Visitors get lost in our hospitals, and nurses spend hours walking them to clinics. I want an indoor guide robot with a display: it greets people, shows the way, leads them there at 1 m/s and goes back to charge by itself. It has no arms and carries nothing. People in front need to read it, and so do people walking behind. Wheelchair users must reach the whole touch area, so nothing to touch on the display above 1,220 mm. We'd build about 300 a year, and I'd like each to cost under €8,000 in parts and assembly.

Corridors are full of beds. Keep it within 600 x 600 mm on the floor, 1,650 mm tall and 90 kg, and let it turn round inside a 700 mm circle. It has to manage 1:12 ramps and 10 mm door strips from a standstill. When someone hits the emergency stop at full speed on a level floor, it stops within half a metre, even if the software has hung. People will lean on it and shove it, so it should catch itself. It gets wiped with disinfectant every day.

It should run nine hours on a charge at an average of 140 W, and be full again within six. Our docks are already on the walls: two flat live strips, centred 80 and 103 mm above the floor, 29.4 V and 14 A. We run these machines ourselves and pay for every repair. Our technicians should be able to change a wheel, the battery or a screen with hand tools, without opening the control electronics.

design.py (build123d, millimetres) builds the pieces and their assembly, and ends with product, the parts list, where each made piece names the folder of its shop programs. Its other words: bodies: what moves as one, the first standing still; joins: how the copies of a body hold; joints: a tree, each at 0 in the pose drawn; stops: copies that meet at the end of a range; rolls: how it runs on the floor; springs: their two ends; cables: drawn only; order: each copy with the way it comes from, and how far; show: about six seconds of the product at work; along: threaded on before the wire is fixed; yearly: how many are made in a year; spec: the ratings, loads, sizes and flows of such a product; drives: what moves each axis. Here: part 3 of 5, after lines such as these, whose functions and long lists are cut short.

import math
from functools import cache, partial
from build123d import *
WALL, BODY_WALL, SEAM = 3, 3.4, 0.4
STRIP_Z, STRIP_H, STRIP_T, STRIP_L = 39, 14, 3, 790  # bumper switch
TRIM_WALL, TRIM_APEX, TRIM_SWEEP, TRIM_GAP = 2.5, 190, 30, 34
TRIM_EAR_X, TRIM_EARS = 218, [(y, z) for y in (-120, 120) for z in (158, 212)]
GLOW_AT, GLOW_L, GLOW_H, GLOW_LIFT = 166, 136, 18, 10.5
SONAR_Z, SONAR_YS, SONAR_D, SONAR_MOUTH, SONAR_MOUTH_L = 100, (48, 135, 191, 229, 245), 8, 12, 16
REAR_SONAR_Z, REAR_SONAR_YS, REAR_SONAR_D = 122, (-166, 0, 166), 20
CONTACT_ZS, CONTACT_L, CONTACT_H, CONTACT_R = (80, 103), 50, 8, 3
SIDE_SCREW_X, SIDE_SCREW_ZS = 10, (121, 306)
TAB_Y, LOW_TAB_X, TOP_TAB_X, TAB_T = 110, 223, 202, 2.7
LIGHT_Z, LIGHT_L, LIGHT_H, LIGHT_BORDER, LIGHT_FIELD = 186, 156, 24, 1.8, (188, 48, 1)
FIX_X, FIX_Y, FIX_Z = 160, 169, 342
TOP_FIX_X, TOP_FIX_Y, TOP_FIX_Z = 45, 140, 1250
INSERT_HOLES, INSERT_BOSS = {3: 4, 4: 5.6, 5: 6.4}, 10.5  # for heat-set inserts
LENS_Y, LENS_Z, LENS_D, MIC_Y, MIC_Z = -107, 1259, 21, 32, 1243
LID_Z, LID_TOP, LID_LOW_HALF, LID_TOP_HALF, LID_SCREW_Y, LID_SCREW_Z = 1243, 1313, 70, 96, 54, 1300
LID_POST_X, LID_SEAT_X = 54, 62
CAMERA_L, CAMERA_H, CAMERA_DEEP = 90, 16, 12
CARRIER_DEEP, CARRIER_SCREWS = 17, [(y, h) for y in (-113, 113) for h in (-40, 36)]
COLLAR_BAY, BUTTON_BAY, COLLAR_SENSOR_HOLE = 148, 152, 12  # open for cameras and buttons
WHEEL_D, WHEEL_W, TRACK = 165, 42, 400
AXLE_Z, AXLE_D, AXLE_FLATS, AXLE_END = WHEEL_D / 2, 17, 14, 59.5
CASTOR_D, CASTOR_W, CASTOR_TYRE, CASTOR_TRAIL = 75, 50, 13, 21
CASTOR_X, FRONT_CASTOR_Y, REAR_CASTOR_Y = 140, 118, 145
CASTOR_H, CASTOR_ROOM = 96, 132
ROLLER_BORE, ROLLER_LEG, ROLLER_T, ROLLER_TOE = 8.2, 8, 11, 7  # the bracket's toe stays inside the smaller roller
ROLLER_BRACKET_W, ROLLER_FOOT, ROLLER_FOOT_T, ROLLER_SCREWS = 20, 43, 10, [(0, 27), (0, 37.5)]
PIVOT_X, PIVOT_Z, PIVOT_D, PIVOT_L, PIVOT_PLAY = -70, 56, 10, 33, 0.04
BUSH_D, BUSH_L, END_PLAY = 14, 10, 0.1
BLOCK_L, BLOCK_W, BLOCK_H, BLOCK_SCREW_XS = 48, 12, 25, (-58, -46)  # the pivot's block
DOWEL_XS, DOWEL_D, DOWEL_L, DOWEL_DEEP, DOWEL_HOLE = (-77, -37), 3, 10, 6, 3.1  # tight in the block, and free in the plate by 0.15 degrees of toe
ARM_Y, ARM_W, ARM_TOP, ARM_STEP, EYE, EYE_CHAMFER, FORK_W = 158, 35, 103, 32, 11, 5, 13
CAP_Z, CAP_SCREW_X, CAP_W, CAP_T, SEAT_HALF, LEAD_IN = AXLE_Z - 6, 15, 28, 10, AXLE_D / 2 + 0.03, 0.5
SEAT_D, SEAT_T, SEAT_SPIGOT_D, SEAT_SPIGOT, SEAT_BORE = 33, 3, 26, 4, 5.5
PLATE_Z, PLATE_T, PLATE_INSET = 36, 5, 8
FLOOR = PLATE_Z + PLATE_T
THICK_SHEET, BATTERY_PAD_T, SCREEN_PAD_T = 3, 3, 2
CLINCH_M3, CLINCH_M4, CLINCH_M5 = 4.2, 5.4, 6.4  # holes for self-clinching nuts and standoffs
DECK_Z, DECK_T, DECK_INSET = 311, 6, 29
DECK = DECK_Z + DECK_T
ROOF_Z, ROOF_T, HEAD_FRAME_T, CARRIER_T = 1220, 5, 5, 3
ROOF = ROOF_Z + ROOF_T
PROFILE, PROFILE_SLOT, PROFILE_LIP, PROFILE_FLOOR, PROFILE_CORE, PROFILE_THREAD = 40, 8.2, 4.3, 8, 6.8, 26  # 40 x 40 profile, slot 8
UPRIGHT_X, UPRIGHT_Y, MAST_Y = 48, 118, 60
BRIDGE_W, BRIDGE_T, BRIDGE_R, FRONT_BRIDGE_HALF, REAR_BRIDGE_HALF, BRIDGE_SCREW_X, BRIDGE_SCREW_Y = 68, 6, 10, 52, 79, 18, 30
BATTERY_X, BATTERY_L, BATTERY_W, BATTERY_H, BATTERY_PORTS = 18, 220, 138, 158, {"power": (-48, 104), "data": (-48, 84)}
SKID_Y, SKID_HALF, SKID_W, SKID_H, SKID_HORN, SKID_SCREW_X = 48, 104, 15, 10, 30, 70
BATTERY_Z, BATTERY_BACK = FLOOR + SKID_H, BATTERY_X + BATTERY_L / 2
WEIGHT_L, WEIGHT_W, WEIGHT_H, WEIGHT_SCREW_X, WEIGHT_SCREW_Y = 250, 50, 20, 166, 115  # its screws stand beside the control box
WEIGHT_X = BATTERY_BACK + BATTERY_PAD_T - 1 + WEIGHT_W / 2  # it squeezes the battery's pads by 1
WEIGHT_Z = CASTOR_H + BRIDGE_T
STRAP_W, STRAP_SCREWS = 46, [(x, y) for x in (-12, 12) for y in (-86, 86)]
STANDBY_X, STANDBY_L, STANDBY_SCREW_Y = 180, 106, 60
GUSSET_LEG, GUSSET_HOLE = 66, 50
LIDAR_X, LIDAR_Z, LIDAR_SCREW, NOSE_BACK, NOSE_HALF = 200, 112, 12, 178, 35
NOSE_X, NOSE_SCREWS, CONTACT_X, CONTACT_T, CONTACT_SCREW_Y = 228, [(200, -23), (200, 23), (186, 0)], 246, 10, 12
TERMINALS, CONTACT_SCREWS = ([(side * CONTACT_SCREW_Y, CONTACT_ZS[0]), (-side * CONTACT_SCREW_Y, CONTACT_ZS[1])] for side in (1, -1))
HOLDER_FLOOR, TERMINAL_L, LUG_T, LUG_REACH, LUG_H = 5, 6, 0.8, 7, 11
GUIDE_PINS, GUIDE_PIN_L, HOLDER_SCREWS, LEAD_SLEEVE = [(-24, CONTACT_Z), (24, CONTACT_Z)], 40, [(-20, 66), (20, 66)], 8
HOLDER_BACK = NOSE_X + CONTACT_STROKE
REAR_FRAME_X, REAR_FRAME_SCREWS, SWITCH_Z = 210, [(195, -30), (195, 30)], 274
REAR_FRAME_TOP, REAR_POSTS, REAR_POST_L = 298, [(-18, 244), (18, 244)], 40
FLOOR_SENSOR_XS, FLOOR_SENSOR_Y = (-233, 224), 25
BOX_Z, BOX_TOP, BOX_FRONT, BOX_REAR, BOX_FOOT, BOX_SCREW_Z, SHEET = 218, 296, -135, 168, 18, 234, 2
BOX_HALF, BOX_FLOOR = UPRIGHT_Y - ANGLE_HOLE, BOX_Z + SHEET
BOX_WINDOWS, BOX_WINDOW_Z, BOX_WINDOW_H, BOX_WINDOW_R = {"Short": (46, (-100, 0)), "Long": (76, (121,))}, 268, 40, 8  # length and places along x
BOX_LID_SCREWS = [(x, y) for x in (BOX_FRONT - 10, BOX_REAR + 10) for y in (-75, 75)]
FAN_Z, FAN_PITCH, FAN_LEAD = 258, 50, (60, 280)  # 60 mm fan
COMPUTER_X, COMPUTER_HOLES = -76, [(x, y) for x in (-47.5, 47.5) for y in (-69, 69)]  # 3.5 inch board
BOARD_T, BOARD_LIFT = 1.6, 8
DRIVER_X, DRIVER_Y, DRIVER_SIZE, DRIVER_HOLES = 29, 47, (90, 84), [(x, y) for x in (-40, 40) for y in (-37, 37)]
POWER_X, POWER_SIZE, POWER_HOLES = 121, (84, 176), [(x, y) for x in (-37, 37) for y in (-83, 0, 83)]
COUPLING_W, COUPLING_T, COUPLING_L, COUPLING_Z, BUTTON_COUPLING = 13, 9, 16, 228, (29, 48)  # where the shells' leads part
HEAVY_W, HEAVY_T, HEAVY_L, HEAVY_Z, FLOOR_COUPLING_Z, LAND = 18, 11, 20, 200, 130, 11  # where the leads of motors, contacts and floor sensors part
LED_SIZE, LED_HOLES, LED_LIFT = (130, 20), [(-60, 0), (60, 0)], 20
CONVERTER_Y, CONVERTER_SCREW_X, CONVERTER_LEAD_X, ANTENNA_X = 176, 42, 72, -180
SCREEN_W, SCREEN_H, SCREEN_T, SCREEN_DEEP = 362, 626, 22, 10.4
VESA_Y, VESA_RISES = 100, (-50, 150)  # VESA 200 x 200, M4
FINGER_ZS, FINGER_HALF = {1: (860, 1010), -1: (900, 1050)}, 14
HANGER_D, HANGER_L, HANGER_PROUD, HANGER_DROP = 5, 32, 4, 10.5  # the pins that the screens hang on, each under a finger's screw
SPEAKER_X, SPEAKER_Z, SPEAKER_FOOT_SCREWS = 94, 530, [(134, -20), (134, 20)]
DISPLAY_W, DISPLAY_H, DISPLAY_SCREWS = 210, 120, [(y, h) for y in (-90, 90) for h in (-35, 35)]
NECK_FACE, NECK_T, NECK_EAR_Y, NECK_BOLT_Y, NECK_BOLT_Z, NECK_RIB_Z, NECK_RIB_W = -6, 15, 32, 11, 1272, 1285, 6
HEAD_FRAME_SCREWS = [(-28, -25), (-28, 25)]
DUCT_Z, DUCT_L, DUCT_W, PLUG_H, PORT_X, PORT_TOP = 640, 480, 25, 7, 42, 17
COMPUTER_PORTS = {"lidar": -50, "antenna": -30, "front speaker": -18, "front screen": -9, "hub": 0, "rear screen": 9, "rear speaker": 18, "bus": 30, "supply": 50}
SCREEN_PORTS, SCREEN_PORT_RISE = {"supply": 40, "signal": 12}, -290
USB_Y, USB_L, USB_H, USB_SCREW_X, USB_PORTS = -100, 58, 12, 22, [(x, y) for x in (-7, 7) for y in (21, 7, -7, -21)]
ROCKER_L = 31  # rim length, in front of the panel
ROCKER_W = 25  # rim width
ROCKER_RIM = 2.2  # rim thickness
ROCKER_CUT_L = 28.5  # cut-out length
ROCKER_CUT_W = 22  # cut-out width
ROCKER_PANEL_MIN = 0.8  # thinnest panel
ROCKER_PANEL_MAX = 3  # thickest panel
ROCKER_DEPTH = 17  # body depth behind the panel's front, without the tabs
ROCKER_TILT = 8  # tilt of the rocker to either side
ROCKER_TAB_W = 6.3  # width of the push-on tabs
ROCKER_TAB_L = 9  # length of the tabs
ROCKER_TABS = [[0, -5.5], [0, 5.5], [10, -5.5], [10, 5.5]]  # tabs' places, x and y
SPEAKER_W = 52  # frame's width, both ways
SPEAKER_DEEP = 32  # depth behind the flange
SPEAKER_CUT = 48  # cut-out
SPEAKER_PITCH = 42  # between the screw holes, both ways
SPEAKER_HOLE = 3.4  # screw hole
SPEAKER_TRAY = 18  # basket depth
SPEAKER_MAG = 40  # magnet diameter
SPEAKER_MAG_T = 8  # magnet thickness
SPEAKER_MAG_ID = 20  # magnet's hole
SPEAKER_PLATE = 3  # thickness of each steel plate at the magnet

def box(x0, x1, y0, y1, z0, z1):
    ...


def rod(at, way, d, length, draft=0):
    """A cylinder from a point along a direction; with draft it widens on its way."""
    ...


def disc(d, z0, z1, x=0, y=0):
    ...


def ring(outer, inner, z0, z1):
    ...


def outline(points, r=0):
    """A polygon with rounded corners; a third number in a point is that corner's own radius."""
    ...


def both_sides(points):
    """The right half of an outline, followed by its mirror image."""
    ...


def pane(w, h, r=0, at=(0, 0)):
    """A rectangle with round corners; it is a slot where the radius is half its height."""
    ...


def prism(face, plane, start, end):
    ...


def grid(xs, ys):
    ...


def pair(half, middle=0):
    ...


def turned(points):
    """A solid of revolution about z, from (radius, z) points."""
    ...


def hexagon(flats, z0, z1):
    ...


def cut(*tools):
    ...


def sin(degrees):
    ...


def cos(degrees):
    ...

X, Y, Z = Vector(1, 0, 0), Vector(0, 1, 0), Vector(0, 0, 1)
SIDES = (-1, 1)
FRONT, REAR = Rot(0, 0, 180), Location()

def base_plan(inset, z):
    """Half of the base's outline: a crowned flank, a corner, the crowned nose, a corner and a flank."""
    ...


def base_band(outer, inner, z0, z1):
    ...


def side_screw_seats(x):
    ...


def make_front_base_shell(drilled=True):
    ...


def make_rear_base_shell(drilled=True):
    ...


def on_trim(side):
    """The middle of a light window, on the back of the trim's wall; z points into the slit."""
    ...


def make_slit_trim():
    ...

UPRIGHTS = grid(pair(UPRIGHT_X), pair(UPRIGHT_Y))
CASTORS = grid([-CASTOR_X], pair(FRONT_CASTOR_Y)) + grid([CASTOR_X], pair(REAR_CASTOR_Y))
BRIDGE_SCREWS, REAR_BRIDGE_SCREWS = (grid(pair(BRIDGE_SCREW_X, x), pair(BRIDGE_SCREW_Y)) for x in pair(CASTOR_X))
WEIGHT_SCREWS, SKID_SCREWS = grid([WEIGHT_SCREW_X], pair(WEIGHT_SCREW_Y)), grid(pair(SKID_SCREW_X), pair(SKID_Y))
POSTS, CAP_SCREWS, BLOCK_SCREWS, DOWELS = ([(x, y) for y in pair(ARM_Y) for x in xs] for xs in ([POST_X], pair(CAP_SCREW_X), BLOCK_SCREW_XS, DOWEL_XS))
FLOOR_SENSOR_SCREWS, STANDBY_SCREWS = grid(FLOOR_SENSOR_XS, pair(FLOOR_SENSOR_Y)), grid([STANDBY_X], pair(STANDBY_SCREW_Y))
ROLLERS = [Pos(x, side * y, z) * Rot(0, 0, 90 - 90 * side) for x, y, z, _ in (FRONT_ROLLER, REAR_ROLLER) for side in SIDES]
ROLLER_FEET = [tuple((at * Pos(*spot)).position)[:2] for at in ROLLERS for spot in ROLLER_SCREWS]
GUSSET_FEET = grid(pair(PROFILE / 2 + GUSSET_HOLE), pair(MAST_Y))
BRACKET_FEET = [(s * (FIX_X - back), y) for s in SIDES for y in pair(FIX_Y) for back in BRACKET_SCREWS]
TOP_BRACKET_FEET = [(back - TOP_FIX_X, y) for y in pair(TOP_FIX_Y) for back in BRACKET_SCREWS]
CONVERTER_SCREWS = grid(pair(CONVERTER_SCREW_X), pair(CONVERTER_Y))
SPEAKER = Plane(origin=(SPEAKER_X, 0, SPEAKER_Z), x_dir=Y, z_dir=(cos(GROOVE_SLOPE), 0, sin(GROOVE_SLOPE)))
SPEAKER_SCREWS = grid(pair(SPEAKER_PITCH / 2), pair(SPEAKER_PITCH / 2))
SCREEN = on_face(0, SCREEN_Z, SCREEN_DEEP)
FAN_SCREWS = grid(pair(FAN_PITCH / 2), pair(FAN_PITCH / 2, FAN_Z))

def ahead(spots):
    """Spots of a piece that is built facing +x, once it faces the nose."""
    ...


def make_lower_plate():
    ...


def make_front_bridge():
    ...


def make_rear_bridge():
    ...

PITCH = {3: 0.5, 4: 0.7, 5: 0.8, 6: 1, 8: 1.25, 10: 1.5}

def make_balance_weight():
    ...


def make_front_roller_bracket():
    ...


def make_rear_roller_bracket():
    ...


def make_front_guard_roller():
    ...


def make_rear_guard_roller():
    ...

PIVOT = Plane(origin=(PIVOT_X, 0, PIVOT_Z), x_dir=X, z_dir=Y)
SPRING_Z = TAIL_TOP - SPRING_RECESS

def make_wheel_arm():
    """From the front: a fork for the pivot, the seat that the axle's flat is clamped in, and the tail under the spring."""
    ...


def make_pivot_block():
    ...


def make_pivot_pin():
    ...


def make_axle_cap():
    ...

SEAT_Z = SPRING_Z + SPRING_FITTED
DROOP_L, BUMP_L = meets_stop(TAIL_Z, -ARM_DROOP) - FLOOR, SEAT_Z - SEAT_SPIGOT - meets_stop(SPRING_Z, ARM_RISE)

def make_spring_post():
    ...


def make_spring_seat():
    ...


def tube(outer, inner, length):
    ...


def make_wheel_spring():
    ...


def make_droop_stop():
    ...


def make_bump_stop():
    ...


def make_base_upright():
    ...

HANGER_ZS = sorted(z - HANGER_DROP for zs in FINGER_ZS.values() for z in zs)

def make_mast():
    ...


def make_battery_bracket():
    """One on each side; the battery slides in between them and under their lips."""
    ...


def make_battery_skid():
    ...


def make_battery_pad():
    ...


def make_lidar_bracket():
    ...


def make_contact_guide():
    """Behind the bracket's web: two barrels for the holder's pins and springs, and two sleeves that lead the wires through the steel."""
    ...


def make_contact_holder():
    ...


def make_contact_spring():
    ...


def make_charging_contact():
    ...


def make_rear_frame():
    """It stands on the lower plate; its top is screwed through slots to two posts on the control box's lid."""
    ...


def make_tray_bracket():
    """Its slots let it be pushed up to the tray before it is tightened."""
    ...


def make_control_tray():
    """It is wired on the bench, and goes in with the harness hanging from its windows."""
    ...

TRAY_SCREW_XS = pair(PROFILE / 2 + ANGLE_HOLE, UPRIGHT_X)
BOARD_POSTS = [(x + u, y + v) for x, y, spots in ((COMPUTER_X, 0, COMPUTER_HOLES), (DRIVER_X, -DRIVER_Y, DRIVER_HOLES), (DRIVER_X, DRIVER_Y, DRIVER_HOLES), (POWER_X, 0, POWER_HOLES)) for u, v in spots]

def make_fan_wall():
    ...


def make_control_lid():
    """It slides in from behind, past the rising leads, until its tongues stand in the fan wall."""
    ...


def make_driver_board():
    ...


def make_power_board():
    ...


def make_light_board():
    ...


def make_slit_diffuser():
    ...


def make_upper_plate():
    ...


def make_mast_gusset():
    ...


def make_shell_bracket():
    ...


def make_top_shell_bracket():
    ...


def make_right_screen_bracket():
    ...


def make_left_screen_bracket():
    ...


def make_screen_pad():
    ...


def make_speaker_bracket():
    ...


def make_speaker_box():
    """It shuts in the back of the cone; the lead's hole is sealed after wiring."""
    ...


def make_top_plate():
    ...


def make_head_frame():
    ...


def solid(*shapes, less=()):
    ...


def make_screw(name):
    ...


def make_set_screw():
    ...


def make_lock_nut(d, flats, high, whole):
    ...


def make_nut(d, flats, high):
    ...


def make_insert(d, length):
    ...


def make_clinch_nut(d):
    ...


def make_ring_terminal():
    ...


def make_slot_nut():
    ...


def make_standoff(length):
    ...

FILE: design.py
def make_dowel(d, length):
    c = d / 10
    return solid(turned([(0, 0), (d / 2 - c, 0), (d / 2, c), (d / 2, length - c), (d / 2 - c, length), (0, length)]))


SHOULDER_SCREWS = {6: (5, 9.5, 10, 4.5), 8: (6, 11, 13, 5.5)}  # thread and its length, head and its height


def make_shoulder_screw(d, length):
    m, reach, head, high = SHOULDER_SCREWS[d]
    return solid(disc(m, -reach, 0), disc(d, 0, length), disc(head, length, length + high), less=[hexagon(d / 2, length + 2, length + high + 1)])


def make_pivot_bush():
    with BuildPart() as bush:
        add(ring(BUSH_D, PIVOT_D, 0, BUSH_L))
        chamfer(bush.edges().filter_by(GeomType.CIRCLE), 0.4)
    return bush.part


# The hub motor lies along z
def make_hub_axle():
    flats = [box(-10, 10, s * AXLE_FLATS / 2, s * 10, -AXLE_END, ARM_W - AXLE_END) for s in SIDES]
    return solid(disc(AXLE_D, -AXLE_END, 16), less=[*flats, disc(9, -AXLE_END, -25)])


def make_hub_stator():
    slots = [Rot(0, 0, 360 * k / 27) * box(44, 63, -2.5, 2.5, -13, 13) for k in range(27)]
    return solid(ring(124, 76, -13, 13), ring(76, AXLE_D, 1, 4), less=slots)


def make_hub_winding():
    bars = [Rot(0, 0, 360 * k / 27) * box(44, 59, -2.5, 2.5, -13, 13) for k in range(27)]
    return solid(ring(119, 87, 13, 15.5), ring(119, 87, -15.5, -13), *bars)


def make_hub_brake():
    return solid(ring(74, 42, -15.5, 1))


def make_hub_encoder():
    return solid(ring(66, 42, 4, 5.6), box(22, 28, -4, 4, 5.6, 9))


HUB_SCREWS = [(58 * cos(a), 58 * sin(a)) for a in range(40, 400, 60)]


def make_hub_shell():
    return solid(turned([(0, 20), (66, 20), (70, 18), (70, -17), (66, -17), (66, 17), (20, 17), (20, 6), (17.5, 6), (17.5, 16), (15, 16), (15, 17), (0, 17)]),
                 less=[ring(102, 44, 19, 20), *[disc(4, 17, 20, *spot) for spot in HUB_SCREWS]])


def make_hub_cover():
    return solid(turned([(9, -20), (68, -20), (70, -17), (20, -17), (20, -7), (17.5, -7), (17.5, -17), (15, -17), (15, -18), (9, -18)]))


def make_hub_magnets():
    return solid(ring(132, 125.4, -13, 13))


def make_hub_bearing_inner():
    return tube(22.8, AXLE_D, 10)


def make_hub_bearing_outer():
    return tube(35, 23, 10)


def make_tyre():
    r, half = WHEEL_D / 2, WHEEL_W / 2
    return solid(turned([(70, -half), (r, -half, 11), (r, half, 11), (70, half)]))


CASTOR_AXLE = Vector(CASTOR_TRAIL, 0, CASTOR_D / 2 - CASTOR_H)


def make_castor_stem():
    return solid(disc(10, -40, 18), hexagon(24, -3, 0), disc(32, -12, -3))


def make_castor_body():
    half = CASTOR_W / 2 - CASTOR_TYRE - 0.5
    cheek = outline([(-16, -14), (16, -14), (CASTOR_TRAIL + 33, -40, 20), (CASTOR_TRAIL + 28, -74, 10), (-12, -74, 10)])
    return solid(disc(34, -20, -12), prism(cheek, Plane.XZ, -half, half), rod(CASTOR_AXLE - Y * 22, Y, 8, 44), less=[disc(10.1, -41, 0)])


def make_castor_wheel():
    r = CASTOR_D / 2
    return solid(turned([(4.05, 0), (r, 0, 2), (r, CASTOR_TYRE, 3), (r - 6, CASTOR_TYRE), (r - 7, CASTOR_TYRE - 1), (0, CASTOR_TYRE - 1), (0, 10.2), (4.05, 10.2)]))


BATTERY_SOCKETS = [Plane(origin=(BATTERY_L / 2, y, z), x_dir=Z, z_dir=X).location for y, z in BATTERY_PORTS.values()]


def make_battery():
    case, back = prism(pane(BATTERY_L, BATTERY_W, 8), Plane.XY, 0, BATTERY_H), BATTERY_L / 2
    handle = prism(pane(80, 116, 16, (back, 0)) - pane(60, 96, 6, (back, 0)), Plane.XY, 122, 138)
    return solid(case, handle, less=[BATTERY_SOCKETS[0] * heavy_nose(), BATTERY_SOCKETS[1] * plug_nose()])


def heavy_nose(grip=0):
    """XT60."""
    return prism(outline([(x, y) for y, x in both_sides([(3.3 + grip, -7), (3.3 + grip, 5), (1.3, 7)])]), Plane.XY, -7.5, 0)


def make_heavy_plug():
    return solid(heavy_nose(0.02), prism(pane(16, 8, 1), Plane.XY, 0, 2 * PLUG_H))


def make_heavy_coupling():
    return solid(prism(pane(HEAVY_W, HEAVY_T), Plane.XY, -HEAVY_L, 0), less=[heavy_nose()])


STANDBY_SOCKET = Plane(origin=(0, STANDBY_L / 2, 28), x_dir=X, z_dir=Y).location
LIDAR_SOCKETS = [Plane(origin=(28, y, 38), x_dir=Y, z_dir=X).location for y in pair(10)]  # data, supply
USB_UPSTREAM = Plane(origin=(7, USB_L / 2, 8), x_dir=X, z_dir=Y).location


def make_standby_battery():
    return solid(prism(pane(24, STANDBY_L, 3), Plane.XY, 0, 48), prism(pane(20, 2 * STANDBY_SCREW_Y + 12, 3), Plane.XY, 0, 3),
                 less=[STANDBY_SOCKET * plug_nose(), *[disc(4.5, 0, 3, 0, y) for y in pair(STANDBY_SCREW_Y)]])


def make_lidar():
    hood = turned([(0, 53), (25, 53), (20, 85, 2), (0, 85)])
    return solid(prism(pane(56, 56, 8), Plane.XY, 0, 53), hood, less=[*[disc(4, 0, 8, *spot) for spot in LIDAR_HOLES], *[socket * plug_nose() for socket in LIDAR_SOCKETS]])


LIDAR_HOLES = grid(pair(LIDAR_SCREW), pair(LIDAR_SCREW))


def make_front_sonar():
    return solid(disc(SONAR_D - 0.2, -3.2, -2), disc(14, -13, -3.15))


def make_rear_sonar():
    return solid(disc(REAR_SONAR_D - 0.1, -3.5, -0.2), disc(24, -16, -3.45), less=[ring(REAR_SONAR_D - 3, REAR_SONAR_D - 4.5, -0.8, 0)])


STRIP_END = (sum(arc.length for arc in base_plan(WALL - STRIP_T / 2, 0).edges().filter_by(GeomType.CIRCLE)) - STRIP_L) / 2  # from each side seam


def make_bumper_switch():
    return solid(base_band(WALL - STRIP_T, WALL, STRIP_Z, STRIP_Z + STRIP_H), less=[box(-1, STRIP_END, -300, 300, 0, 100)])


def make_floor_sensor():
    return solid(prism(pane(18, 64, 3), Plane.XY, -5, 0), less=[disc(4.5, -5, 0, 0, y) for y in pair(FLOOR_SENSOR_Y)])


COMPUTER_SOCKETS = [Pos(PORT_X, y, PORT_TOP) for y in COMPUTER_PORTS.values()]
SCREEN_SOCKETS = [Pos(y, SCREEN_PORT_RISE, -SCREEN_T - 8) * Rot(90, 0, 0) for y in SCREEN_PORTS.values()]
CONVERTER_SOCKETS = [Plane(origin=(way * 36, y, 15), x_dir=Y, z_dir=X * way).location for way, y in ((1, 0), (-1, 8), (-1, -8))]  # in, out, out


def make_computer():
    fins = [box(-36, 26, y - 1, y + 1, 9, 30) for y in range(-48, 49, 8)]
    return solid(box(-51, 51, -73, 73, 0, BOARD_T), box(-36, 26, -49, 49, BOARD_T, 9), *fins, box(*pair(8, PORT_X), -58, 58, BOARD_T, PORT_TOP),
                 less=[*[disc(3.4, 0, BOARD_T, *spot) for spot in COMPUTER_HOLES], *[socket * plug_nose() for socket in COMPUTER_SOCKETS]])


def make_fan_frame():
    screws = [disc(4.4, 0, 15, *spot) for spot in grid(pair(FAN_PITCH / 2), pair(FAN_PITCH / 2))]
    return solid(prism(pane(60, 60, 4), Plane.XY, 0, 15) - disc(57, 0, 15), disc(26, 0, 2), box(-29, 29, -2, 2, 0, 2), box(-2, 2, -29, 29, 0, 2), disc(6, 2, 11), less=screws)


def make_fan_rotor():
    blades = [Rot(0, 0, 360 * k / 7) * Pos(19, 0, 8.5) * Rot(40, 0, 0) * box(-8.5, 8, -7, 7, -0.5, 0.5) for k in range(7)]
    return solid(disc(26, 2.5, 14), *blades, less=[disc(6.1, 2, 11)])


def make_converter():
    fins = [box(-36, 36, y - 1, y + 1, 22, 32) for y in range(-24, 25, 8)]
    return solid(box(-36, 36, -28, 28, 0, 22), prism(pane(96, 20, 3), Plane.XY, 0, 3), *fins,
                 less=[*[disc(4.5, 0, 3, x) for x in pair(CONVERTER_SCREW_X)], *[socket * plug_nose() for socket in CONVERTER_SOCKETS]])


def make_usb_hub():
    sockets = [Pos(*spot, USB_H) * plug_nose() for spot in USB_PORTS] + [USB_UPSTREAM * plug_nose()]
    return solid(prism(pane(28, USB_L, 3), Plane.XY, 0, USB_H), prism(pane(56, 14, 3), Plane.XY, 0, 2), less=[*sockets, *[disc(4.5, 0, 2, x) for x in pair(USB_SCREW_X)]])


def plug_nose(grip=0):
    """The nose of a plug, or its socket; two cut corners key it."""
    return prism(outline(both_sides([(3, -1.5 - grip), (4, -0.5), (4, 1.5 + grip)])), Plane.XY, -6, 0)


def make_plug():
    return solid(plug_nose(0.02), prism(pane(11, 6.5, 2), Plane.XY, 0, PLUG_H))


def make_coupling():
    return solid(prism(pane(COUPLING_W, COUPLING_T), Plane.XY, -COUPLING_L, 0), less=[plug_nose()])


def make_panel_coupling():
    wedges = outline(both_sides([(COUPLING_W / 2, -COUPLING_L), (COUPLING_W / 2 + 0.6, -2 - ROOF_T)]))
    return solid(make_coupling(), prism(pane(COUPLING_W + 4, COUPLING_T + 3, 1), Plane.XY, -2, 0), prism(wedges, Plane.XZ, -2, 2), less=[plug_nose()])


def make_grommet(hole, bore, flange, panel):
    with BuildPart() as grommet:
        add([disc(flange, 0, 2), disc(flange, -panel - 2, -panel)])
        fillet(grommet.edges().filter_by(GeomType.CIRCLE), 0.8)
        add(disc(hole, -panel, 0))
        cut(disc(bore, -panel - 2, 2))
        fillet(grommet.edges().filter_by(GeomType.CIRCLE).filter_by(lambda edge: abs(edge.radius - bore / 2) < 0.01), 0.4)
    return grommet.part


def make_edge_strip(length):
    def plate(grow, z0, z1):
        return prism(pane(length + 2 * grow, BOX_WINDOW_H + 2 * grow, BOX_WINDOW_R + grow), Plane.XY, z0, z1)

    return solid(plate(3, 0, 0.8), plate(0, -SHEET, 0), plate(3, -SHEET - 0.8, -SHEET), less=[plate(-0.8, -SHEET - 1, 1)])


def make_duct():
    slots = [box(-DUCT_W, DUCT_W, 6, DUCT_W - 3, z - 2, z + 2) for z in range(10, DUCT_L, 20)]
    return solid(box(-DUCT_W / 2, DUCT_W / 2, 0, DUCT_W, 0, DUCT_L), less=[box(1.2 - DUCT_W / 2, DUCT_W / 2 - 1.2, 1.2, DUCT_W - 1.2, 0, DUCT_L), *slots])


def make_antenna():
    return solid(turned([(0, -16), (6, -16), (6, 0), (24, 0), (22, 15, 5), (0, 15)]))

def make_rocker_housing():
    with BuildPart() as housing:
        with Locations((0, 0, ROCKER_RIM / 2)):
            Box(ROCKER_L, ROCKER_W, ROCKER_RIM)
        fillet(housing.edges().filter_by(Axis.Z), 1)
        chamfer(housing.faces().sort_by(Axis.Z)[-1].edges(), 0.5)
        with Locations((0, 0, -ROCKER_DEPTH / 2)):
            Box(ROCKER_CUT_L - 0.3, ROCKER_CUT_W - 0.3, ROCKER_DEPTH)
        with BuildSketch(Plane.XZ):  # snap wedges at both ends; their slopes take every panel thickness
            end = ROCKER_CUT_L / 2 - 0.2
            Polygon((end, -ROCKER_PANEL_MIN), (end + 0.75, -ROCKER_PANEL_MAX - 0.4), (end, -ROCKER_DEPTH * 0.65), align=None)
            mirror(about=Plane.YZ)
        extrude(amount=ROCKER_CUT_W * 0.22, both=True)
        with Locations((0, 0, -2.5 - ROCKER_L / 10)):  # well for the rocker
            Box(ROCKER_CUT_L - 2.3, ROCKER_CUT_W - 1.7, ROCKER_L, align=(Align.CENTER, Align.CENTER, Align.MIN), mode=Mode.SUBTRACT)
        with Locations(Location((0, 0, ROCKER_RIM / 2), (90, 0, 0))):
            Cylinder(0.65, ROCKER_CUT_W - 0.8, mode=Mode.SUBTRACT)  # the rocker's pivots snap in here
        with Locations(*[(x, y, -ROCKER_DEPTH - ROCKER_TAB_L / 2) for x, y in ROCKER_TABS]):
            Box(0.8, ROCKER_TAB_W, ROCKER_TAB_L)
        with Locations(*[Location((x, y, -ROCKER_DEPTH - ROCKER_TAB_L * 0.6), (0, 90, 0)) for x, y in ROCKER_TABS]):
            Cylinder(ROCKER_TAB_W / 7, 2, mode=Mode.SUBTRACT)
    return housing.part


def make_rocker_rocker():
    r, slope = ROCKER_CUT_L / 2 - 1.3, math.tan(math.radians(ROCKER_TILT))
    top = ROCKER_RIM / 2 + 0.3  # height of the V's bottom above the pivot
    with BuildPart() as level:
        with BuildSketch(Plane.XZ):
            Circle(r)
            Polygon((0, top), (r, top + r * slope), (r, -2), (-r, -2), (-r, top + r * slope), align=None, mode=Mode.INTERSECT)
        extrude(amount=ROCKER_CUT_W / 2 - 1, both=True)
        with Locations(Location((0, 0, 0), (90, 0, 0))):
            Cylinder(0.6, ROCKER_CUT_W - 0.9)
        with BuildSketch(Plane(Location((0.55 * r, 0, top + 0.55 * r * slope), (0, -ROCKER_TILT, 0)))):
            Rectangle(r * 0.4, 0.6)  # I: on
        extrude(amount=-0.2, mode=Mode.SUBTRACT)
        with BuildSketch(Plane(Location((-0.55 * r, 0, top + 0.55 * r * slope), (0, ROCKER_TILT, 0)))):
            Circle(r * 0.2)  # O: off
            Circle(r * 0.2 - 0.5, mode=Mode.SUBTRACT)
        extrude(amount=-0.2, mode=Mode.SUBTRACT)
    with BuildPart() as rocker:
        with Locations(Location((0, 0, ROCKER_RIM / 2), (0, -ROCKER_TILT, 0))):
            add(level.part)
    return rocker.part


def make_screen():
    return solid(prism(pane(SCREEN_W, SCREEN_H, 4), Plane.XY, -SCREEN_T, 0), box(-110, 110, SCREEN_PORT_RISE, -140, -SCREEN_T - 16, -SCREEN_T),
                 less=[*[disc(4, -SCREEN_T, 9 - SCREEN_T, *spot) for spot in grid(pair(VESA_Y), VESA_RISES)], *[socket * plug_nose() for socket in SCREEN_SOCKETS]])


def make_speaker_frame():
    a, b = SPEAKER_CUT / 2 - 1.5, min(SPEAKER_MAG / 2 + 3, SPEAKER_CUT / 2 - 2)
    with BuildPart() as frame:
        with BuildSketch(Plane.XZ):  # 0.8 mm sheet, pressed to a bowl
            with BuildLine():
                Polyline((0, -SPEAKER_TRAY), (b, -SPEAKER_TRAY), (a + 0.9, 0), (a + 0.9, 0.8), (a, 0.8), (b - 0.9, -SPEAKER_TRAY + 0.8), (0, -SPEAKER_TRAY + 0.8), close=True)
            make_face()
        revolve(axis=Axis.Z)
        with PolarLocations((a + b) / 2, 4):
            with Locations((0, 0, -SPEAKER_TRAY * 0.48)):
                Box(12, SPEAKER_CUT * 0.42, SPEAKER_TRAY * 0.5, mode=Mode.SUBTRACT)  # windows behind the cone
        with BuildSketch():
            with BuildSketch(mode=Mode.PRIVATE) as rounds:
                Circle(SPEAKER_W / 2)
                with GridLocations(SPEAKER_PITCH, SPEAKER_PITCH, 2, 2):
                    Circle(SPEAKER_HOLE)
            make_hull(rounds.sketch.edges())
            Circle(a, mode=Mode.SUBTRACT)
            with GridLocations(SPEAKER_PITCH, SPEAKER_PITCH, 2, 2):
                Circle(SPEAKER_HOLE / 2, mode=Mode.SUBTRACT)
        extrude(amount=0.8)
        with Locations((0, 0, -SPEAKER_TRAY), (0, 0, -SPEAKER_TRAY - SPEAKER_PLATE - SPEAKER_MAG_T)):
            Cylinder(SPEAKER_MAG / 2 - 1, SPEAKER_PLATE, align=(Align.CENTER, Align.CENTER, Align.MAX))
        with Locations((0, 0, -SPEAKER_TRAY)):
            Cylinder(SPEAKER_MAG_ID / 2 - 2, SPEAKER_DEEP - SPEAKER_TRAY, align=(Align.CENTER, Align.CENTER, Align.MAX))  # the pole
    return frame.part


def make_speaker_magnet():
    with BuildPart() as magnet:
        with Locations((0, 0, -SPEAKER_TRAY - SPEAKER_PLATE)):
            Cylinder(SPEAKER_MAG / 2, SPEAKER_MAG_T, align=(Align.CENTER, Align.CENTER, Align.MAX))
            Cylinder(SPEAKER_MAG_ID / 2, SPEAKER_MAG_T, align=(Align.CENTER, Align.CENTER, Align.MAX), mode=Mode.SUBTRACT)
        chamfer(magnet.edges().filter_by(GeomType.CIRCLE), 0.5)
    return magnet.part


def make_speaker_cone():
    a, c, low, roll = SPEAKER_CUT / 2 - 1.5, SPEAKER_MAG_ID / 2 - 1.4, -SPEAKER_TRAY + 2.5, 0.08 * SPEAKER_W
    with BuildPart() as cone:
        with BuildSketch(Plane.XZ):  # edge, half-round roll, cone and dust cap: one curve drawn twice, 0.4 mm apart
            with BuildLine():
                for z in (0.8, 1.2):
                    Line((a + 1.5, z), (a - 0.5, z))
                    ThreePointArc((a - 0.5, z), (a - 0.5 - roll / 2, z + 0.35 * roll), (a - 0.5 - roll, z))
                    Line((a - 0.5 - roll, z), (c, low + z))
                    ThreePointArc((c, low + z), (c / 2, low + z + 0.26 * c), (0, low + z + 0.35 * c))
                Line((a + 1.5, 0.8), (a + 1.5, 1.2))
                Line((0, low + 0.35 * c + 0.8), (0, low + 0.35 * c + 1.2))
            make_face()
        revolve(axis=Axis.Z)
        with BuildSketch(Plane.XY.offset(0.8)):  # the card ring that holds the edge down
            Circle(SPEAKER_W / 2 - 0.5)
            Circle(a + 0.5, mode=Mode.SUBTRACT)
            with GridLocations(SPEAKER_PITCH, SPEAKER_PITCH, 2, 2):
                Circle(SPEAKER_HOLE, mode=Mode.SUBTRACT)
        extrude(amount=1.2)
    return cone.part


def make_speaker_terminals():
    inner = SPEAKER_MAG / 2 - 0.9
    long = min(SPEAKER_CUT / 2 - 0.8, SPEAKER_MAG / 2 + 8) - inner  # so that the tags pass the cut-out
    with BuildPart() as terminals:
        with Locations((0, -inner, -SPEAKER_TRAY)):
            Box(10, 2.8, 1, align=(Align.CENTER, Align.MAX, Align.MAX))  # fibre board under the bowl's floor
        with Locations((-3, -inner, -SPEAKER_TRAY - 1), (3, -inner, -SPEAKER_TRAY - 1)):
            Box(2.4, long, 0.5, align=(Align.CENTER, Align.MAX, Align.MAX))
    return terminals.part


def make_depth_camera():
    ends = [rod((s * CAMERA_L / 2, 0, -2 - CAMERA_DEEP / 2), X * -s, 3, 7) for s in SIDES]
    return solid(prism(pane(CAMERA_L, CAMERA_H, 2), Plane.XY, -2 - CAMERA_DEEP, -2), less=[*ends, ring(12, 6, -3, -2).moved(Pos(-7, 0)), box(6, 15, -4, 4, -2.6, -2)])


def make_round_camera():
    return solid(disc(LENS_D - 0.1, -WALL, 0), disc(25, -18, -WALL), less=[ring(15, 8, -1.2, 0)])


def make_microphone():
    return solid(disc(9.7, -WALL - 4.5, -WALL))


COLLAR_SOCKET = Pos(0, 0, -10) * Rot(180, 0, 0)


def make_collar_sensor():
    return solid(prism(pane(38, 24, 4), Plane.XY, 0, 2.5), disc(COLLAR_SENSOR_HOLE - 0.4, -10, 0), less=[ring(11, 4, 1, 2.5), COLLAR_SOCKET * plug_nose()])


def make_stop_body():
    return solid(disc(44, 0, 1.5), disc(20, 1.5, 3), disc(16, -30, 0), less=[disc(10.1, -8, 3)])


def make_stop_head():
    return solid(disc(10, -4, 7), turned([(0, 7), (15, 7), (15, 15, 5), (0, 16)]))


def make_release_body():
    return solid(disc(31, 0, 1.2), disc(25, -26, 0), less=[disc(21.1, -6, 2)])


def make_release_cap():
    return solid(disc(21, -4, 1.2))


def make_face_display():
    return solid(prism(pane(DISPLAY_W, DISPLAY_H, 2), Plane.XY, 3, 9), box(-60, 60, -20, 24, 9, 15), *[disc(8, 9, CARRIER_DEEP, *spot) for spot in DISPLAY_SCREWS],
                 less=[disc(3, 10, CARRIER_DEEP, *spot) for spot in DISPLAY_SCREWS])


# ---------------------------------------------------------------- the pieces and their places

PIECES, SHAPES, PLACES = {}, {}, {}
WHITE, BLACK, ZINC, ANODISED = "#f2f3f2 plastic", "#141416 plastic", "zinc steel", "aluminium"
STEEL, STRONG_STEEL, THIN_STEEL = "mild steel S235", "structural steel S355", "steel DC01"
FREE_STEEL, SHAFT_STEEL = "free-cutting steel 11SMnPb30", "hardened shaft steel"
ALLOY, SOFT_ALLOY, EXTRUDED = "aluminium 6061-T6", "aluminium 5052-H32", "aluminium 6063-T6"
HERE, BOTH = [Location()], [FRONT, REAR]


def made(name, shape, material, finish, places, **more):
    PIECES[name] = {"folder": name.lower().replace(" ", "_"), "material": material, "finish": finish, **more}
    SHAPES[name], PLACES[name] = shape, places


def bought(name, shape, sold_as, places, finish=None, grams=None, material=None, **more):
    PIECES[name] = {"bought": sold_as, **{k: v for k, v in dict(finish=finish, grams=grams, material=material).items() if v}, **more}
    SHAPES[name], PLACES[name] = shape, places


def screws(name, size, places):
    """Screws of the frame and the running gear are set with medium thread lock; none is used where it would touch plastic."""
    bought(name, partial(make_screw, size), size, places)


def clinch_nuts(name, d, places):
    bought(name, partial(make_clinch_nut, d), f"CLINCH M{d}", places)


def clinch_standoffs(name, lift, places):
    bought(name, partial(tube, CLINCH_M3, 3, lift + SHEET), f"STANDOFF M3x{lift + SHEET}", within(places, [Pos(0, 0, -SHEET)]))


def inserts(name, d, length, grams, places):
    bought(name, partial(make_insert, d, length), f"brass heat-set insert M{d} x {length}, knurled, for a {INSERT_HOLES[d]} hole", places, "brass", grams, "brass", threads=tapped(d, 0, -length))


def standoffs(name, length, places):
    bought(name, partial(make_standoff, length), f"hexagon standoff M4 x {length}, female-female, 7 across flats, brass", places, "brass", round(length / 3), "brass",
           threads=tapped(4, 0, 10) + tapped(4, length, length - 10))


def shoulder_screws(name, d, length, grams, places):
    m, reach = SHOULDER_SCREWS[d][:2]
    bought(name, partial(make_shoulder_screw, d, length), f"shoulder screw {d} x {length}, M{m}, ISO 7379, 12.9", places, "blackened steel", grams, "alloy steel 12.9", threads=stud(m, 0, -reach))


def dowels(name, d, length, places):
    bought(name, partial(make_dowel, d, length), f"ISO2338 {d}x{length}", places)


def plugs(name, places):
    bought(name, make_plug, "keyed plug, moulded on its lead", places, "black plastic", 1, "pvc")


def facing(at, way):
    return Plane(origin=at, z_dir=way).location


def up(spots, z):
    return [Pos(x, y, z) for x, y in spots]


def down(spots, z):
    return [Pos(x, y, z) * Rot(180, 0, 0) for x, y in spots]


def across(spots, x, way):
    return [facing((x, y, z), X * way) for y, z in spots]


def within(frames, places):
    return [frame * place for frame in frames for place in places]


def thread(male, d, start, end, pitch=None):
    return {"male": male, "d": d, "pitch": pitch or PITCH[d], "from": list(start), "to": list(end)}


def stud(d, z0, z1, pitch=None):
    return [thread(True, d, (0, 0, z0), (0, 0, z1), pitch)]


def tapped(d, z0, z1, spots=((0, 0),), pitch=None):
    return [thread(False, d, (*spot, z0), (*spot, z1), pitch) for spot in spots]


def placed(name):
    shape = SHAPES[name]()
    return [place * shape for place in PLACES[name]]


# Lower plate, castors and guard rollers
made("Lower plate", make_lower_plate, STRONG_STEEL, "black paint", up([(0, 0)], PLATE_Z))
made("Front bridge", make_front_bridge, STRONG_STEEL, ZINC, [Pos(-CASTOR_X, 0)])
made("Rear bridge", make_rear_bridge, STRONG_STEEL, ZINC, [Pos(CASTOR_X, 0)])
made("Balance weight", make_balance_weight, STEEL, "black paint", up([(WEIGHT_X, 0)], WEIGHT_Z))
screws("Bridge screw", "ISO7380 M5x12", up(BRIDGE_SCREWS, FLOOR + BRIDGE_T))
screws("Rear bridge screw", "ISO7380 M5x10", down(REAR_BRIDGE_SCREWS, PLATE_Z))
screws("Weight screw", "ISO4762 M6x30", up(WEIGHT_SCREWS, WEIGHT_Z + WEIGHT_H))
CASTOR = "twin-wheel castor 75 x 50, ball race, M10 x 18, polyurethane treads, 75 kg"
bought("Castor stem", make_castor_stem, CASTOR, up(CASTORS, CASTOR_H), ZINC, 100, "zinc steel", threads=stud(10, 0, 18))
bought("Castor body", make_castor_body, CASTOR, up(CASTORS, CASTOR_H), "black plastic", 110, "pa6")
bought("Castor wheel", make_castor_wheel, CASTOR, within(up(CASTORS, CASTOR_H), [facing(CASTOR_AXLE + Y * s * (CASTOR_W / 2 - CASTOR_TYRE), Y * s) for s in SIDES]), "dark grey plastic", 60, "pa6")
bought("Castor nut", partial(make_lock_nut, 10, 16, 8.4, 11.4), "ISO7040 M10", up(CASTORS, CASTOR_H + BRIDGE_T))
made("Front roller bracket", make_front_roller_bracket, STRONG_STEEL, ZINC, ROLLERS[:2])
made("Rear roller bracket", make_rear_roller_bracket, STRONG_STEEL, ZINC, ROLLERS[2:])
made("Front guard roller", make_front_guard_roller, "acetal (POM)", "black plastic", within(ROLLERS[:2], [Rot(90, 0, 0)]))
made("Rear guard roller", make_rear_guard_roller, "acetal (POM)", "black plastic", within(ROLLERS[2:], [Rot(90, 0, 0)]))
shoulder_screws("Roller axle", 8, 16, 13.5, within(ROLLERS, [facing((0, ROLLER_LEG, 0), -Y)]))
screws("Roller bracket screw", "ISO4762 M5x16", up(ROLLER_FEET, FLOOR + ROLLER_FOOT_T))
bought("Floor sensor", make_floor_sensor, "magnetic boundary tape sensor, 12 V, CAN", up(grid(FLOOR_SENSOR_XS, [0]), PLATE_Z), "black plastic", 15, "abs")
screws("Floor sensor screw", "ISO7380 M4x10", down(FLOOR_SENSOR_SCREWS, PLATE_Z - 5))

# Drive wheels on their sprung arms; the left one comes first
ARMS = up(grid([0], pair(ARM_Y)), 0)
HUBS = [Plane(origin=(0, side * TRACK / 2, AXLE_Z), x_dir=X, z_dir=Y * side).location for side in SIDES]
HUB = "hub servo motor 6.5 inch, direct drive, 24 V 150 W, 8 N m rated, 20 N m peak, 200 rpm, 4096 pulse encoder, spring-applied brake 8 N m"
bought("Hub motor axle", make_hub_axle, HUB, HUBS, "steel", 105, "steel")
bought("Hub motor stator", make_hub_stator, HUB, HUBS, "blackened steel", 1150, "electrical steel")
bought("Hub motor winding", make_hub_winding, HUB, HUBS, "copper", 480, "copper")
bought("Hub motor brake", make_hub_brake, HUB, HUBS, ZINC, 360, "steel")
bought("Hub motor encoder", make_hub_encoder, HUB, HUBS, "green plastic", 10, "fr4")
bought("Hub bearing inner ring", make_hub_bearing_inner, HUB, within(HUBS, [Pos(0, 0, -17), Pos(0, 0, 6)]), "steel", 14, "bearing steel")  # 6003-2RS
bought("Hub bearing outer ring", make_hub_bearing_outer, HUB, PLACES["Hub bearing inner ring"], "steel", 25, "bearing steel")
bought("Hub motor shell", make_hub_shell, HUB, HUBS, "black paint", 620, "aluminium")
bought("Hub motor cover", make_hub_cover, HUB, HUBS, "black paint", 130, "aluminium")
bought("Hub motor screw", partial(make_screw, "ISO7380 M4x3"), HUB, within(HUBS, up(HUB_SCREWS, 20)), ZINC, 1, "steel")
bought("Hub motor rotor", make_hub_magnets, HUB, HUBS, "nickel", 260, "neodymium magnets")
bought("Tyre", make_tyre, HUB, HUBS, "black rubber", 290, "polyurethane")
made("Wheel arm", make_wheel_arm, ALLOY, ANODISED, ARMS)
made("Axle cap", make_axle_cap, STEEL, ZINC, within(ARMS, [Pos(0, 0, AXLE_Z - AXLE_FLATS / 2 - CAP_T)]))
screws("Axle cap screw", "ISO4762 M5x20", down(CAP_SCREWS, AXLE_Z - AXLE_FLATS / 2 - CAP_T))
made("Pivot block", make_pivot_block, STEEL, ZINC, ARMS)
dowels("Block dowel", DOWEL_D, DOWEL_L, down(DOWELS, FLOOR + DOWEL_DEEP))
screws("Block screw", "ISO7380 M6x16", down(BLOCK_SCREWS, PLATE_Z))
bought("Pivot bush", make_pivot_bush, f"sintered bronze bush {PIVOT_D} x {BUSH_D} x {BUSH_L}",  # their inner ends stand proud, and guide the arm on the block
       within(ARMS, [facing(PIVOT.origin + Y * side * (BLOCK_W / 2 + END_PLAY), Y * side) for side in SIDES]), "bronze", 4.98, "sintered bronze SINT-A50, oil-soaked")
made("Pivot pin", make_pivot_pin, SHAFT_STEEL, "ground steel", within(ARMS, [PIVOT.location]))
bought("Pivot set screw", make_set_screw, "ISO4026 M5x6", within(ARMS, [facing(PIVOT.origin - X * (EYE - PIVOT_PLAY / 2), -X)]))
made("Spring post", make_spring_post, FREE_STEEL, ZINC, up(POSTS, FLOOR))
screws("Post screw", "ISO7380 M5x16", down(POSTS, PLATE_Z))
made("Droop stop", make_droop_stop, "rubber NR", "black rubber", up(POSTS, FLOOR))
made("Bump stop", make_bump_stop, "rubber NR", "black rubber", up(POSTS, SEAT_Z - SEAT_SPIGOT - BUMP_L))
made("Wheel spring", make_wheel_spring, "spring steel", "blackened steel", up(POSTS, SPRING_Z))
made("Spring seat", make_spring_seat, FREE_STEEL, ZINC, up(POSTS, SEAT_Z))
screws("Seat screw", "ISO7380 M5x16", up(POSTS, SEAT_Z + SEAT_T))

# Battery, nose module and rear frame
bought("Battery", make_battery, "lithium-ion battery pack 25.9 V 56 Ah, with protection board, thermistor, CAN gauge and 40 A fuse", up([(BATTERY_X, 0)], BATTERY_Z), "#26324a plastic", 12000, "abs")
made("Battery skid", make_battery_skid, "acetal (POM)", "black plastic", up(grid([0], pair(SKID_Y)), FLOOR))
screws("Skid screw", "ISO7380 M4x12", down(SKID_SCREWS, PLATE_Z))
made("Battery pad", make_battery_pad, "foam", "black foam", [Pos(BATTERY_BACK, y, WEIGHT_Z + WEIGHT_H / 2) * Plane.YZ.location for y in pair(31)])
made("Battery bracket", make_battery_bracket, THIN_STEEL, ZINC, BOTH)
screws("Battery bracket screw", "ISO7380 M5x8", up(STRAP_SCREWS, FLOOR + THICK_SHEET))
made("Lidar bracket", make_lidar_bracket, THIN_STEEL, ZINC, [FRONT])
bought("Lidar", make_lidar, "2D lidar scanner, 240 degrees, 25 m, 12 V 4 W, Ethernet", up([(-LIDAR_X, 0)], LIDAR_Z), "black plastic", 250, "aluminium", threads=tapped(4, 0, 8, LIDAR_HOLES))
screws("Lidar screw", "ISO7380 M4x10", down(grid(pair(LIDAR_SCREW, -LIDAR_X), pair(LIDAR_SCREW)), LIDAR_Z - THICK_SHEET))
clinch_nuts("Nose clinch nut", 4, up(ahead(NOSE_SCREWS), FLOOR + THICK_SHEET))
screws("Lidar bracket screw", "ISO7380 M4x10", down(ahead(NOSE_SCREWS), PLATE_Z))
made("Contact guide", make_contact_guide, "PA12", "black plastic", [FRONT])
made("Contact holder", make_contact_holder, "PA12", "black plastic", [FRONT])
PIN_SEATS = within([FRONT], across(GUIDE_PINS, HOLDER_BACK, -1))
inserts("Holder insert", 5, 9.5, 1, PIN_SEATS)
shoulder_screws("Guide pin", 6, GUIDE_PIN_L, 12.6, PIN_SEATS)
made("Contact spring", make_contact_spring, "spring steel", "blackened steel", PIN_SEATS)
made("Charging contact", make_charging_contact, "brass C260", "nickel", within([FRONT], [Pos(CONTACT_X, 0, z) * Plane.YZ.location for z in CONTACT_ZS]))
LUGS = [FRONT * Plane(origin=(CONTACT_X - TERMINAL_L, y, z), x_dir=Z * way, z_dir=-X).location for (y, z), way in zip(TERMINALS, (1, -1))]
bought("Terminal spacer", partial(tube, 5, 3.2, TERMINAL_L), "brass round spacer 3.2 x 5 x 6", within(LUGS, [Pos(0, 0, -TERMINAL_L)]), "brass", 0.6, "brass")  # no plastic lies in the clamped joint
bought("Ring terminal", make_ring_terminal, "angled ring terminal 2.5 mm2, M3", LUGS, "tin", 0.8, "copper, tinned")
screws("Contact screw", "ISO7380 M3x10", within([FRONT], across(CONTACT_SCREWS, CONTACT_X - HOLDER_FLOOR, -1)) + within(LUGS, [Pos(0, 0, LUG_T)]))
screws("Holder screw", "TAPPING 2.9x9.5", within([FRONT], across(HOLDER_SCREWS, NOSE_X, 1)))
made("Rear frame", make_rear_frame, THIN_STEEL, ZINC, HERE)
standoffs("Frame standoff", REAR_POST_L, across(REAR_POSTS, BOX_REAR, 1))
screws("Frame standoff screw", "ISO7380 M4x8", across(REAR_POSTS, BOX_REAR - SHEET, -1))
screws("Rear frame screw", "ISO7380 M4x8", up(REAR_FRAME_SCREWS, FLOOR + SHEET) + across(REAR_POSTS, REAR_FRAME_X, 1))
ROCKER = "rectangular rocker switch 31 x 25, cut-out 28.5 x 22, 2-pole, 16 A"
bought("Main switch", make_rocker_housing, ROCKER, [Plane(origin=(REAR_FRAME_X, 0, SWITCH_Z), x_dir=Z, z_dir=X).location], "black plastic", 10.9, "pa66")
bought("Main switch rocker", make_rocker_rocker, ROCKER, PLACES["Main switch"], "black plastic", 3.6, "pa66")
GLOWS = within([FRONT], [on_trim(side).location for side in SIDES])
STATUS = [Pos(REAR_FRAME_X, 0, LIGHT_Z) * Plane.YZ.location]
made("Light board", make_light_board, "FR4", "white", within(STATUS, [Pos(0, 0, LED_LIFT)]) + within(GLOWS, [Pos(0, 0, -GLOW_LIFT - BOARD_T)]))
clinch_standoffs("Light standoff", LED_LIFT, within(STATUS, up(LED_HOLES, 0)))
screws("Status light screw", "ISO7380 M3x8", within(STATUS, up(LED_HOLES, LED_LIFT + BOARD_T)))

# Uprights, control box and upper plate
SLOT_NUT = dict(finish=ZINC, grams=14.3, material="mild steel", threads=tapped(5, 1.2, -6.4))
SLOT_NUT_NAME = "T-slot nut for profile, slot 8, M5, drop-in with ball, steel"


def in_slot(at, way):
    return Plane(origin=at, x_dir=Z, z_dir=way).location


BOX_SLOTS = [in_slot((UPRIGHT_X + way * PROFILE / 2, side * UPRIGHT_Y, BOX_SCREW_Z), X * way) for way, side in grid(SIDES, SIDES)]
BOX_ANGLES = [Plane(origin=(UPRIGHT_X + way * PROFILE / 2, side * BOX_HALF, BOX_SCREW_Z), x_dir=X * way, z_dir=Z * way * side).location for way, side in grid(SIDES, SIDES)]
BOX_SIDES = [facing((x, side * BOX_HALF, BOX_SCREW_Z), Y * side) for x, side in grid(TRAY_SCREW_XS, SIDES)]
GUSSET_SLOTS = [in_slot((side * PROFILE / 2, y, DECK + GUSSET_HOLE), X * side) for side in SIDES for y in pair(MAST_Y)]
SCREEN_SLOTS = within(BOTH, [in_slot((0, side * (MAST_Y + PROFILE / 2), z), Y * side) for side in SIDES for z in FINGER_ZS[side]])
BOARD_Z = BOX_FLOOR + BOARD_LIFT
made("Base upright", make_base_upright, EXTRUDED, ANODISED, up(UPRIGHTS, FLOOR))
screws("Upright screw", "ISO7380 M8x25", down(UPRIGHTS, PLATE_Z) + up(UPRIGHTS, DECK))
bought("Tray slot nut", make_slot_nut, SLOT_NUT_NAME, within(BOX_SLOTS, [Pos(0, 0, -PROFILE_LIP)]), **SLOT_NUT)
made("Tray bracket", make_tray_bracket, THIN_STEEL, ZINC, BOX_ANGLES)
screws("Tray bracket screw", "ISO7380 M5x12", within(BOX_SLOTS, [Pos(0, 0, THICK_SHEET)]))
made("Control tray", make_control_tray, THIN_STEEL, ZINC, HERE)
clinch_nuts("Tray clinch nut", 5, within(BOX_SIDES, down([(0, 0)], -SHEET)))
screws("Tray screw", "ISO7380 M5x8", within(BOX_SIDES, [Pos(0, 0, THICK_SHEET)]))
clinch_standoffs("Board standoff", BOARD_LIFT, up(BOARD_POSTS, BOX_FLOOR))
bought("Computer", make_computer, "3.5 inch single-board computer with heat sink, audio amplifier, inertial unit and radio module, 12 V 30 W", up([(COMPUTER_X, 0)], BOARD_Z), "dark grey plastic", 450, "aluminium")
made("Driver board", make_driver_board, "FR4", "green", up(grid([DRIVER_X], pair(DRIVER_Y)), BOARD_Z))
made("Power board", make_power_board, "FR4", "green", up([(POWER_X, 0)], BOARD_Z))
screws("Board screw", "ISO7380 M3x8", up(BOARD_POSTS, BOARD_Z + BOARD_T))
made("Control lid", make_control_lid, THIN_STEEL, ZINC, HERE)
made("Fan wall", make_fan_wall, THIN_STEEL, ZINC, HERE)
clinch_nuts("Lid clinch nut", 4, down(BOX_LID_SCREWS, BOX_Z))
screws("Lid screw", "ISO7380 M4x8", up(BOX_LID_SCREWS, BOX_FLOOR + SHEET))
FAN = "axial fan 60 x 60 x 15, 12 V, 28 m3/h"
bought("Fan frame", make_fan_frame, FAN, [Pos(BOX_FRONT - 15, 0, FAN_Z) * Plane.YZ.location], "black plastic", 24.4, "pbt, glass-filled")
bought("Fan rotor", make_fan_rotor, FAN, PLACES["Fan frame"], "dark grey plastic", 16.8, "pbt, glass-filled")
clinch_nuts("Fan clinch nut", 4, across(FAN_SCREWS, BOX_FRONT + SHEET, 1))
screws("Fan screw", "ISO7380 M4x20", across(FAN_SCREWS, BOX_FRONT - 15, -1))
made("Upper plate", make_upper_plate, STEEL, ZINC, up([(0, 0)], DECK_Z))
bought("Converter", make_converter, "step-down converter 24 V to 12 V 10 A, potted", up(grid([0], pair(CONVERTER_Y)), DECK), ANODISED, 300, "aluminium")
screws("Converter screw", "ISO7380 M4x10", up(CONVERTER_SCREWS, DECK + 3))
bought("Standby battery", make_standby_battery, "NiMH pack 24 V 0.7 Ah with resettable fuse, flange mounting", up([(STANDBY_X, 0)], DECK), "#26324a plastic", 290, "abs")
screws("Standby battery screw", "ISO7380 M4x10", up(STANDBY_SCREWS, DECK + 3))
ANTENNA = "puck antenna for LTE, Wi-Fi and Bluetooth, M12 stud"
bought("Antenna", make_antenna, ANTENNA, up([(ANTENNA_X, 0)], DECK), "black plastic", 60, "abs", threads=stud(12, 0, -16, 1))
bought("Antenna nut", partial(make_nut, 12, 17, 4), "panel nut M12 x 1", down([(ANTENNA_X, 0)], DECK_Z), "nickel", 4, "brass", threads=tapped(12, 0, 4, pitch=1))
made("Shell bracket", make_shell_bracket, THIN_STEEL, ZINC, within(BOTH, up(grid([FIX_X], pair(FIX_Y)), DECK)))
made("Top shell bracket", make_top_shell_bracket, THIN_STEEL, ZINC, within([FRONT], up(grid([TOP_FIX_X], pair(TOP_FIX_Y)), ROOF)))
clinch_nuts("Cover clinch nut", 4, across(grid(pair(FIX_Y), [FIX_Z]), FIX_X - THICK_SHEET, -1))
screws("Shell bracket screw", "ISO7380 M4x10", up(BRACKET_FEET, DECK + THICK_SHEET) + up(TOP_BRACKET_FEET, ROOF + THICK_SHEET))

# Masts, screens and speakers
SCREENS, SPEAKERS = within(BOTH, [SCREEN.location]), within(BOTH, [SPEAKER.location])
made("Mast", make_mast, EXTRUDED, ANODISED, up(grid([0], pair(MAST_Y)), DECK))
dowels("Hanger pin", HANGER_D, HANGER_L, [facing((0, side * (MAST_Y + PROFILE / 2 + HANGER_PROUD - HANGER_L), z), Y * side) for side, z in grid(SIDES, HANGER_ZS)])
screws("Mast screw", "ISO7380 M8x25", down(grid([0], pair(MAST_Y)), DECK_Z) + up(grid([0], pair(MAST_Y)), ROOF))
made("Mast gusset", make_mast_gusset, STEEL, ZINC, within(BOTH, up(grid([PROFILE / 2], pair(MAST_Y)), DECK)))
bought("Gusset slot nut", make_slot_nut, SLOT_NUT_NAME, within(GUSSET_SLOTS, [Pos(0, 0, -PROFILE_LIP)]), **SLOT_NUT)
screws("Gusset screw", "ISO7380 M5x16", within(GUSSET_SLOTS, [Pos(0, 0, PLATE_T)]))
screws("Gusset foot screw", "ISO7380 M5x12", up(GUSSET_FEET, DECK + PLATE_T))
made("Speaker bracket", make_speaker_bracket, THIN_STEEL, "black paint", BOTH)
LOUDSPEAKER = "full-range loudspeaker 52 x 52 x 32, 4 ohm, 5 W"
bought("Speaker frame", make_speaker_frame, LOUDSPEAKER, SPEAKERS, ZINC, 67, "zinc steel")
bought("Speaker magnet", make_speaker_magnet, LOUDSPEAKER, SPEAKERS, "black ferrite", 37, "hard ferrite")
bought("Speaker cone", make_speaker_cone, LOUDSPEAKER, SPEAKERS, "black paper", 1.4, "paper", flexible=True)
bought("Speaker terminals", make_speaker_terminals, LOUDSPEAKER, SPEAKERS, "tin", 0.4, "tinned brass on fibre board")

made("Speaker box", make_speaker_box, "ABS", BLACK, within(SPEAKERS, [Pos(0, 0, -SHEET)]))
screws("Speaker screw", "TAPPING 2.9x9.5", within(SPEAKERS, up(SPEAKER_SCREWS, 0.8)))
screws("Speaker bracket screw", "ISO7380 M4x8", within(BOTH, up(SPEAKER_FOOT_SCREWS, DECK + SHEET)))
bought("Touch screen", make_screen, "27 inch open-frame touch display, 12 V 35 W, VESA 200", SCREENS, "#23232e plastic", 5500, "steel", threads=tapped(4, -SCREEN_T, 9 - SCREEN_T, grid(pair(VESA_Y), VESA_RISES)))
made("Left screen bracket", make_left_screen_bracket, THIN_STEEL, ZINC, BOTH)
made("Right screen bracket", make_right_screen_bracket, THIN_STEEL, ZINC, BOTH)
screws("Screen screw", "ISO7380 M4x8", within(SCREENS, down(grid(pair(VESA_Y), VESA_RISES), -SCREEN_T - SHEET)))
bought("Screen slot nut", make_slot_nut, SLOT_NUT_NAME, within(SCREEN_SLOTS, [Pos(0, 0, -PROFILE_LIP)]), **SLOT_NUT)
screws("Screen bracket screw", "ISO7380 M5x12", within(SCREEN_SLOTS, [Pos(0, 0, SHEET)]))
made("Screen pad", make_screen_pad, "foam", "black foam", SCREENS)
made("Top plate", make_top_plate, STEEL, ZINC, up([(0, 0)], ROOF_Z))
bought("USB hub", make_usb_hub, "USB hub, 8 ports, flange mounting, 5 V 3 A", up([(0, USB_Y)], ROOF), "black plastic", 45, "abs")
screws("USB hub screw", "ISO7380 M4x8", up(grid(pair(USB_SCREW_X), [USB_Y]), ROOF + 2))
made("Head frame", make_head_frame, STEEL, ZINC, HERE)
screws("Head frame screw", "ISO7380 M5x10", up(HEAD_FRAME_SCREWS, ROOF + HEAD_FRAME_T))
LID_SCREWS = grid(pair(LID_SCREW_Y), [LID_SCREW_Z])
standoffs("Cover standoff", LID_POST_X - NECK_FACE, across(LID_SCREWS, NECK_FACE, 1))
screws("Standoff screw", "ISO7380 M4x10", across(LID_SCREWS, NECK_FACE - HEAD_FRAME_T, -1))

# Base shells
made("Front base shell", make_front_base_shell, "PC-ABS", WHITE, [FRONT])
made("Rear base shell", make_rear_base_shell, "PC-ABS", WHITE, [REAR])
bought("Side insert", partial(make_insert, 3, 3), "INSERT M3x3", [seat.offset(-3.3).location for seat in side_screw_seats(SIDE_SCREW_X)])
screws("Side screw", "ISO10642 M3x8", [seat.offset(-0.03).location for seat in side_screw_seats(SIDE_SCREW_X)])
screws("Base shell screw", "ISO7380 M4x10", down(grid(pair(LOW_TAB_X), pair(TAB_Y)), PLATE_Z - TAB_T))
screws("Locating screw", "ISO4762 M4x6", up(grid([-TOP_TAB_X], pair(TAB_Y)), DECK))
made("Slit trim", make_slit_trim, "ABS", BLACK, [FRONT])
screws("Trim screw", "TAPPING 2.9x9.5", within([FRONT], across(TRIM_EARS, TRIM_EAR_X - TRIM_WALL, -1)))
made("Slit diffuser", make_slit_diffuser, "resin", "clear", GLOWS)
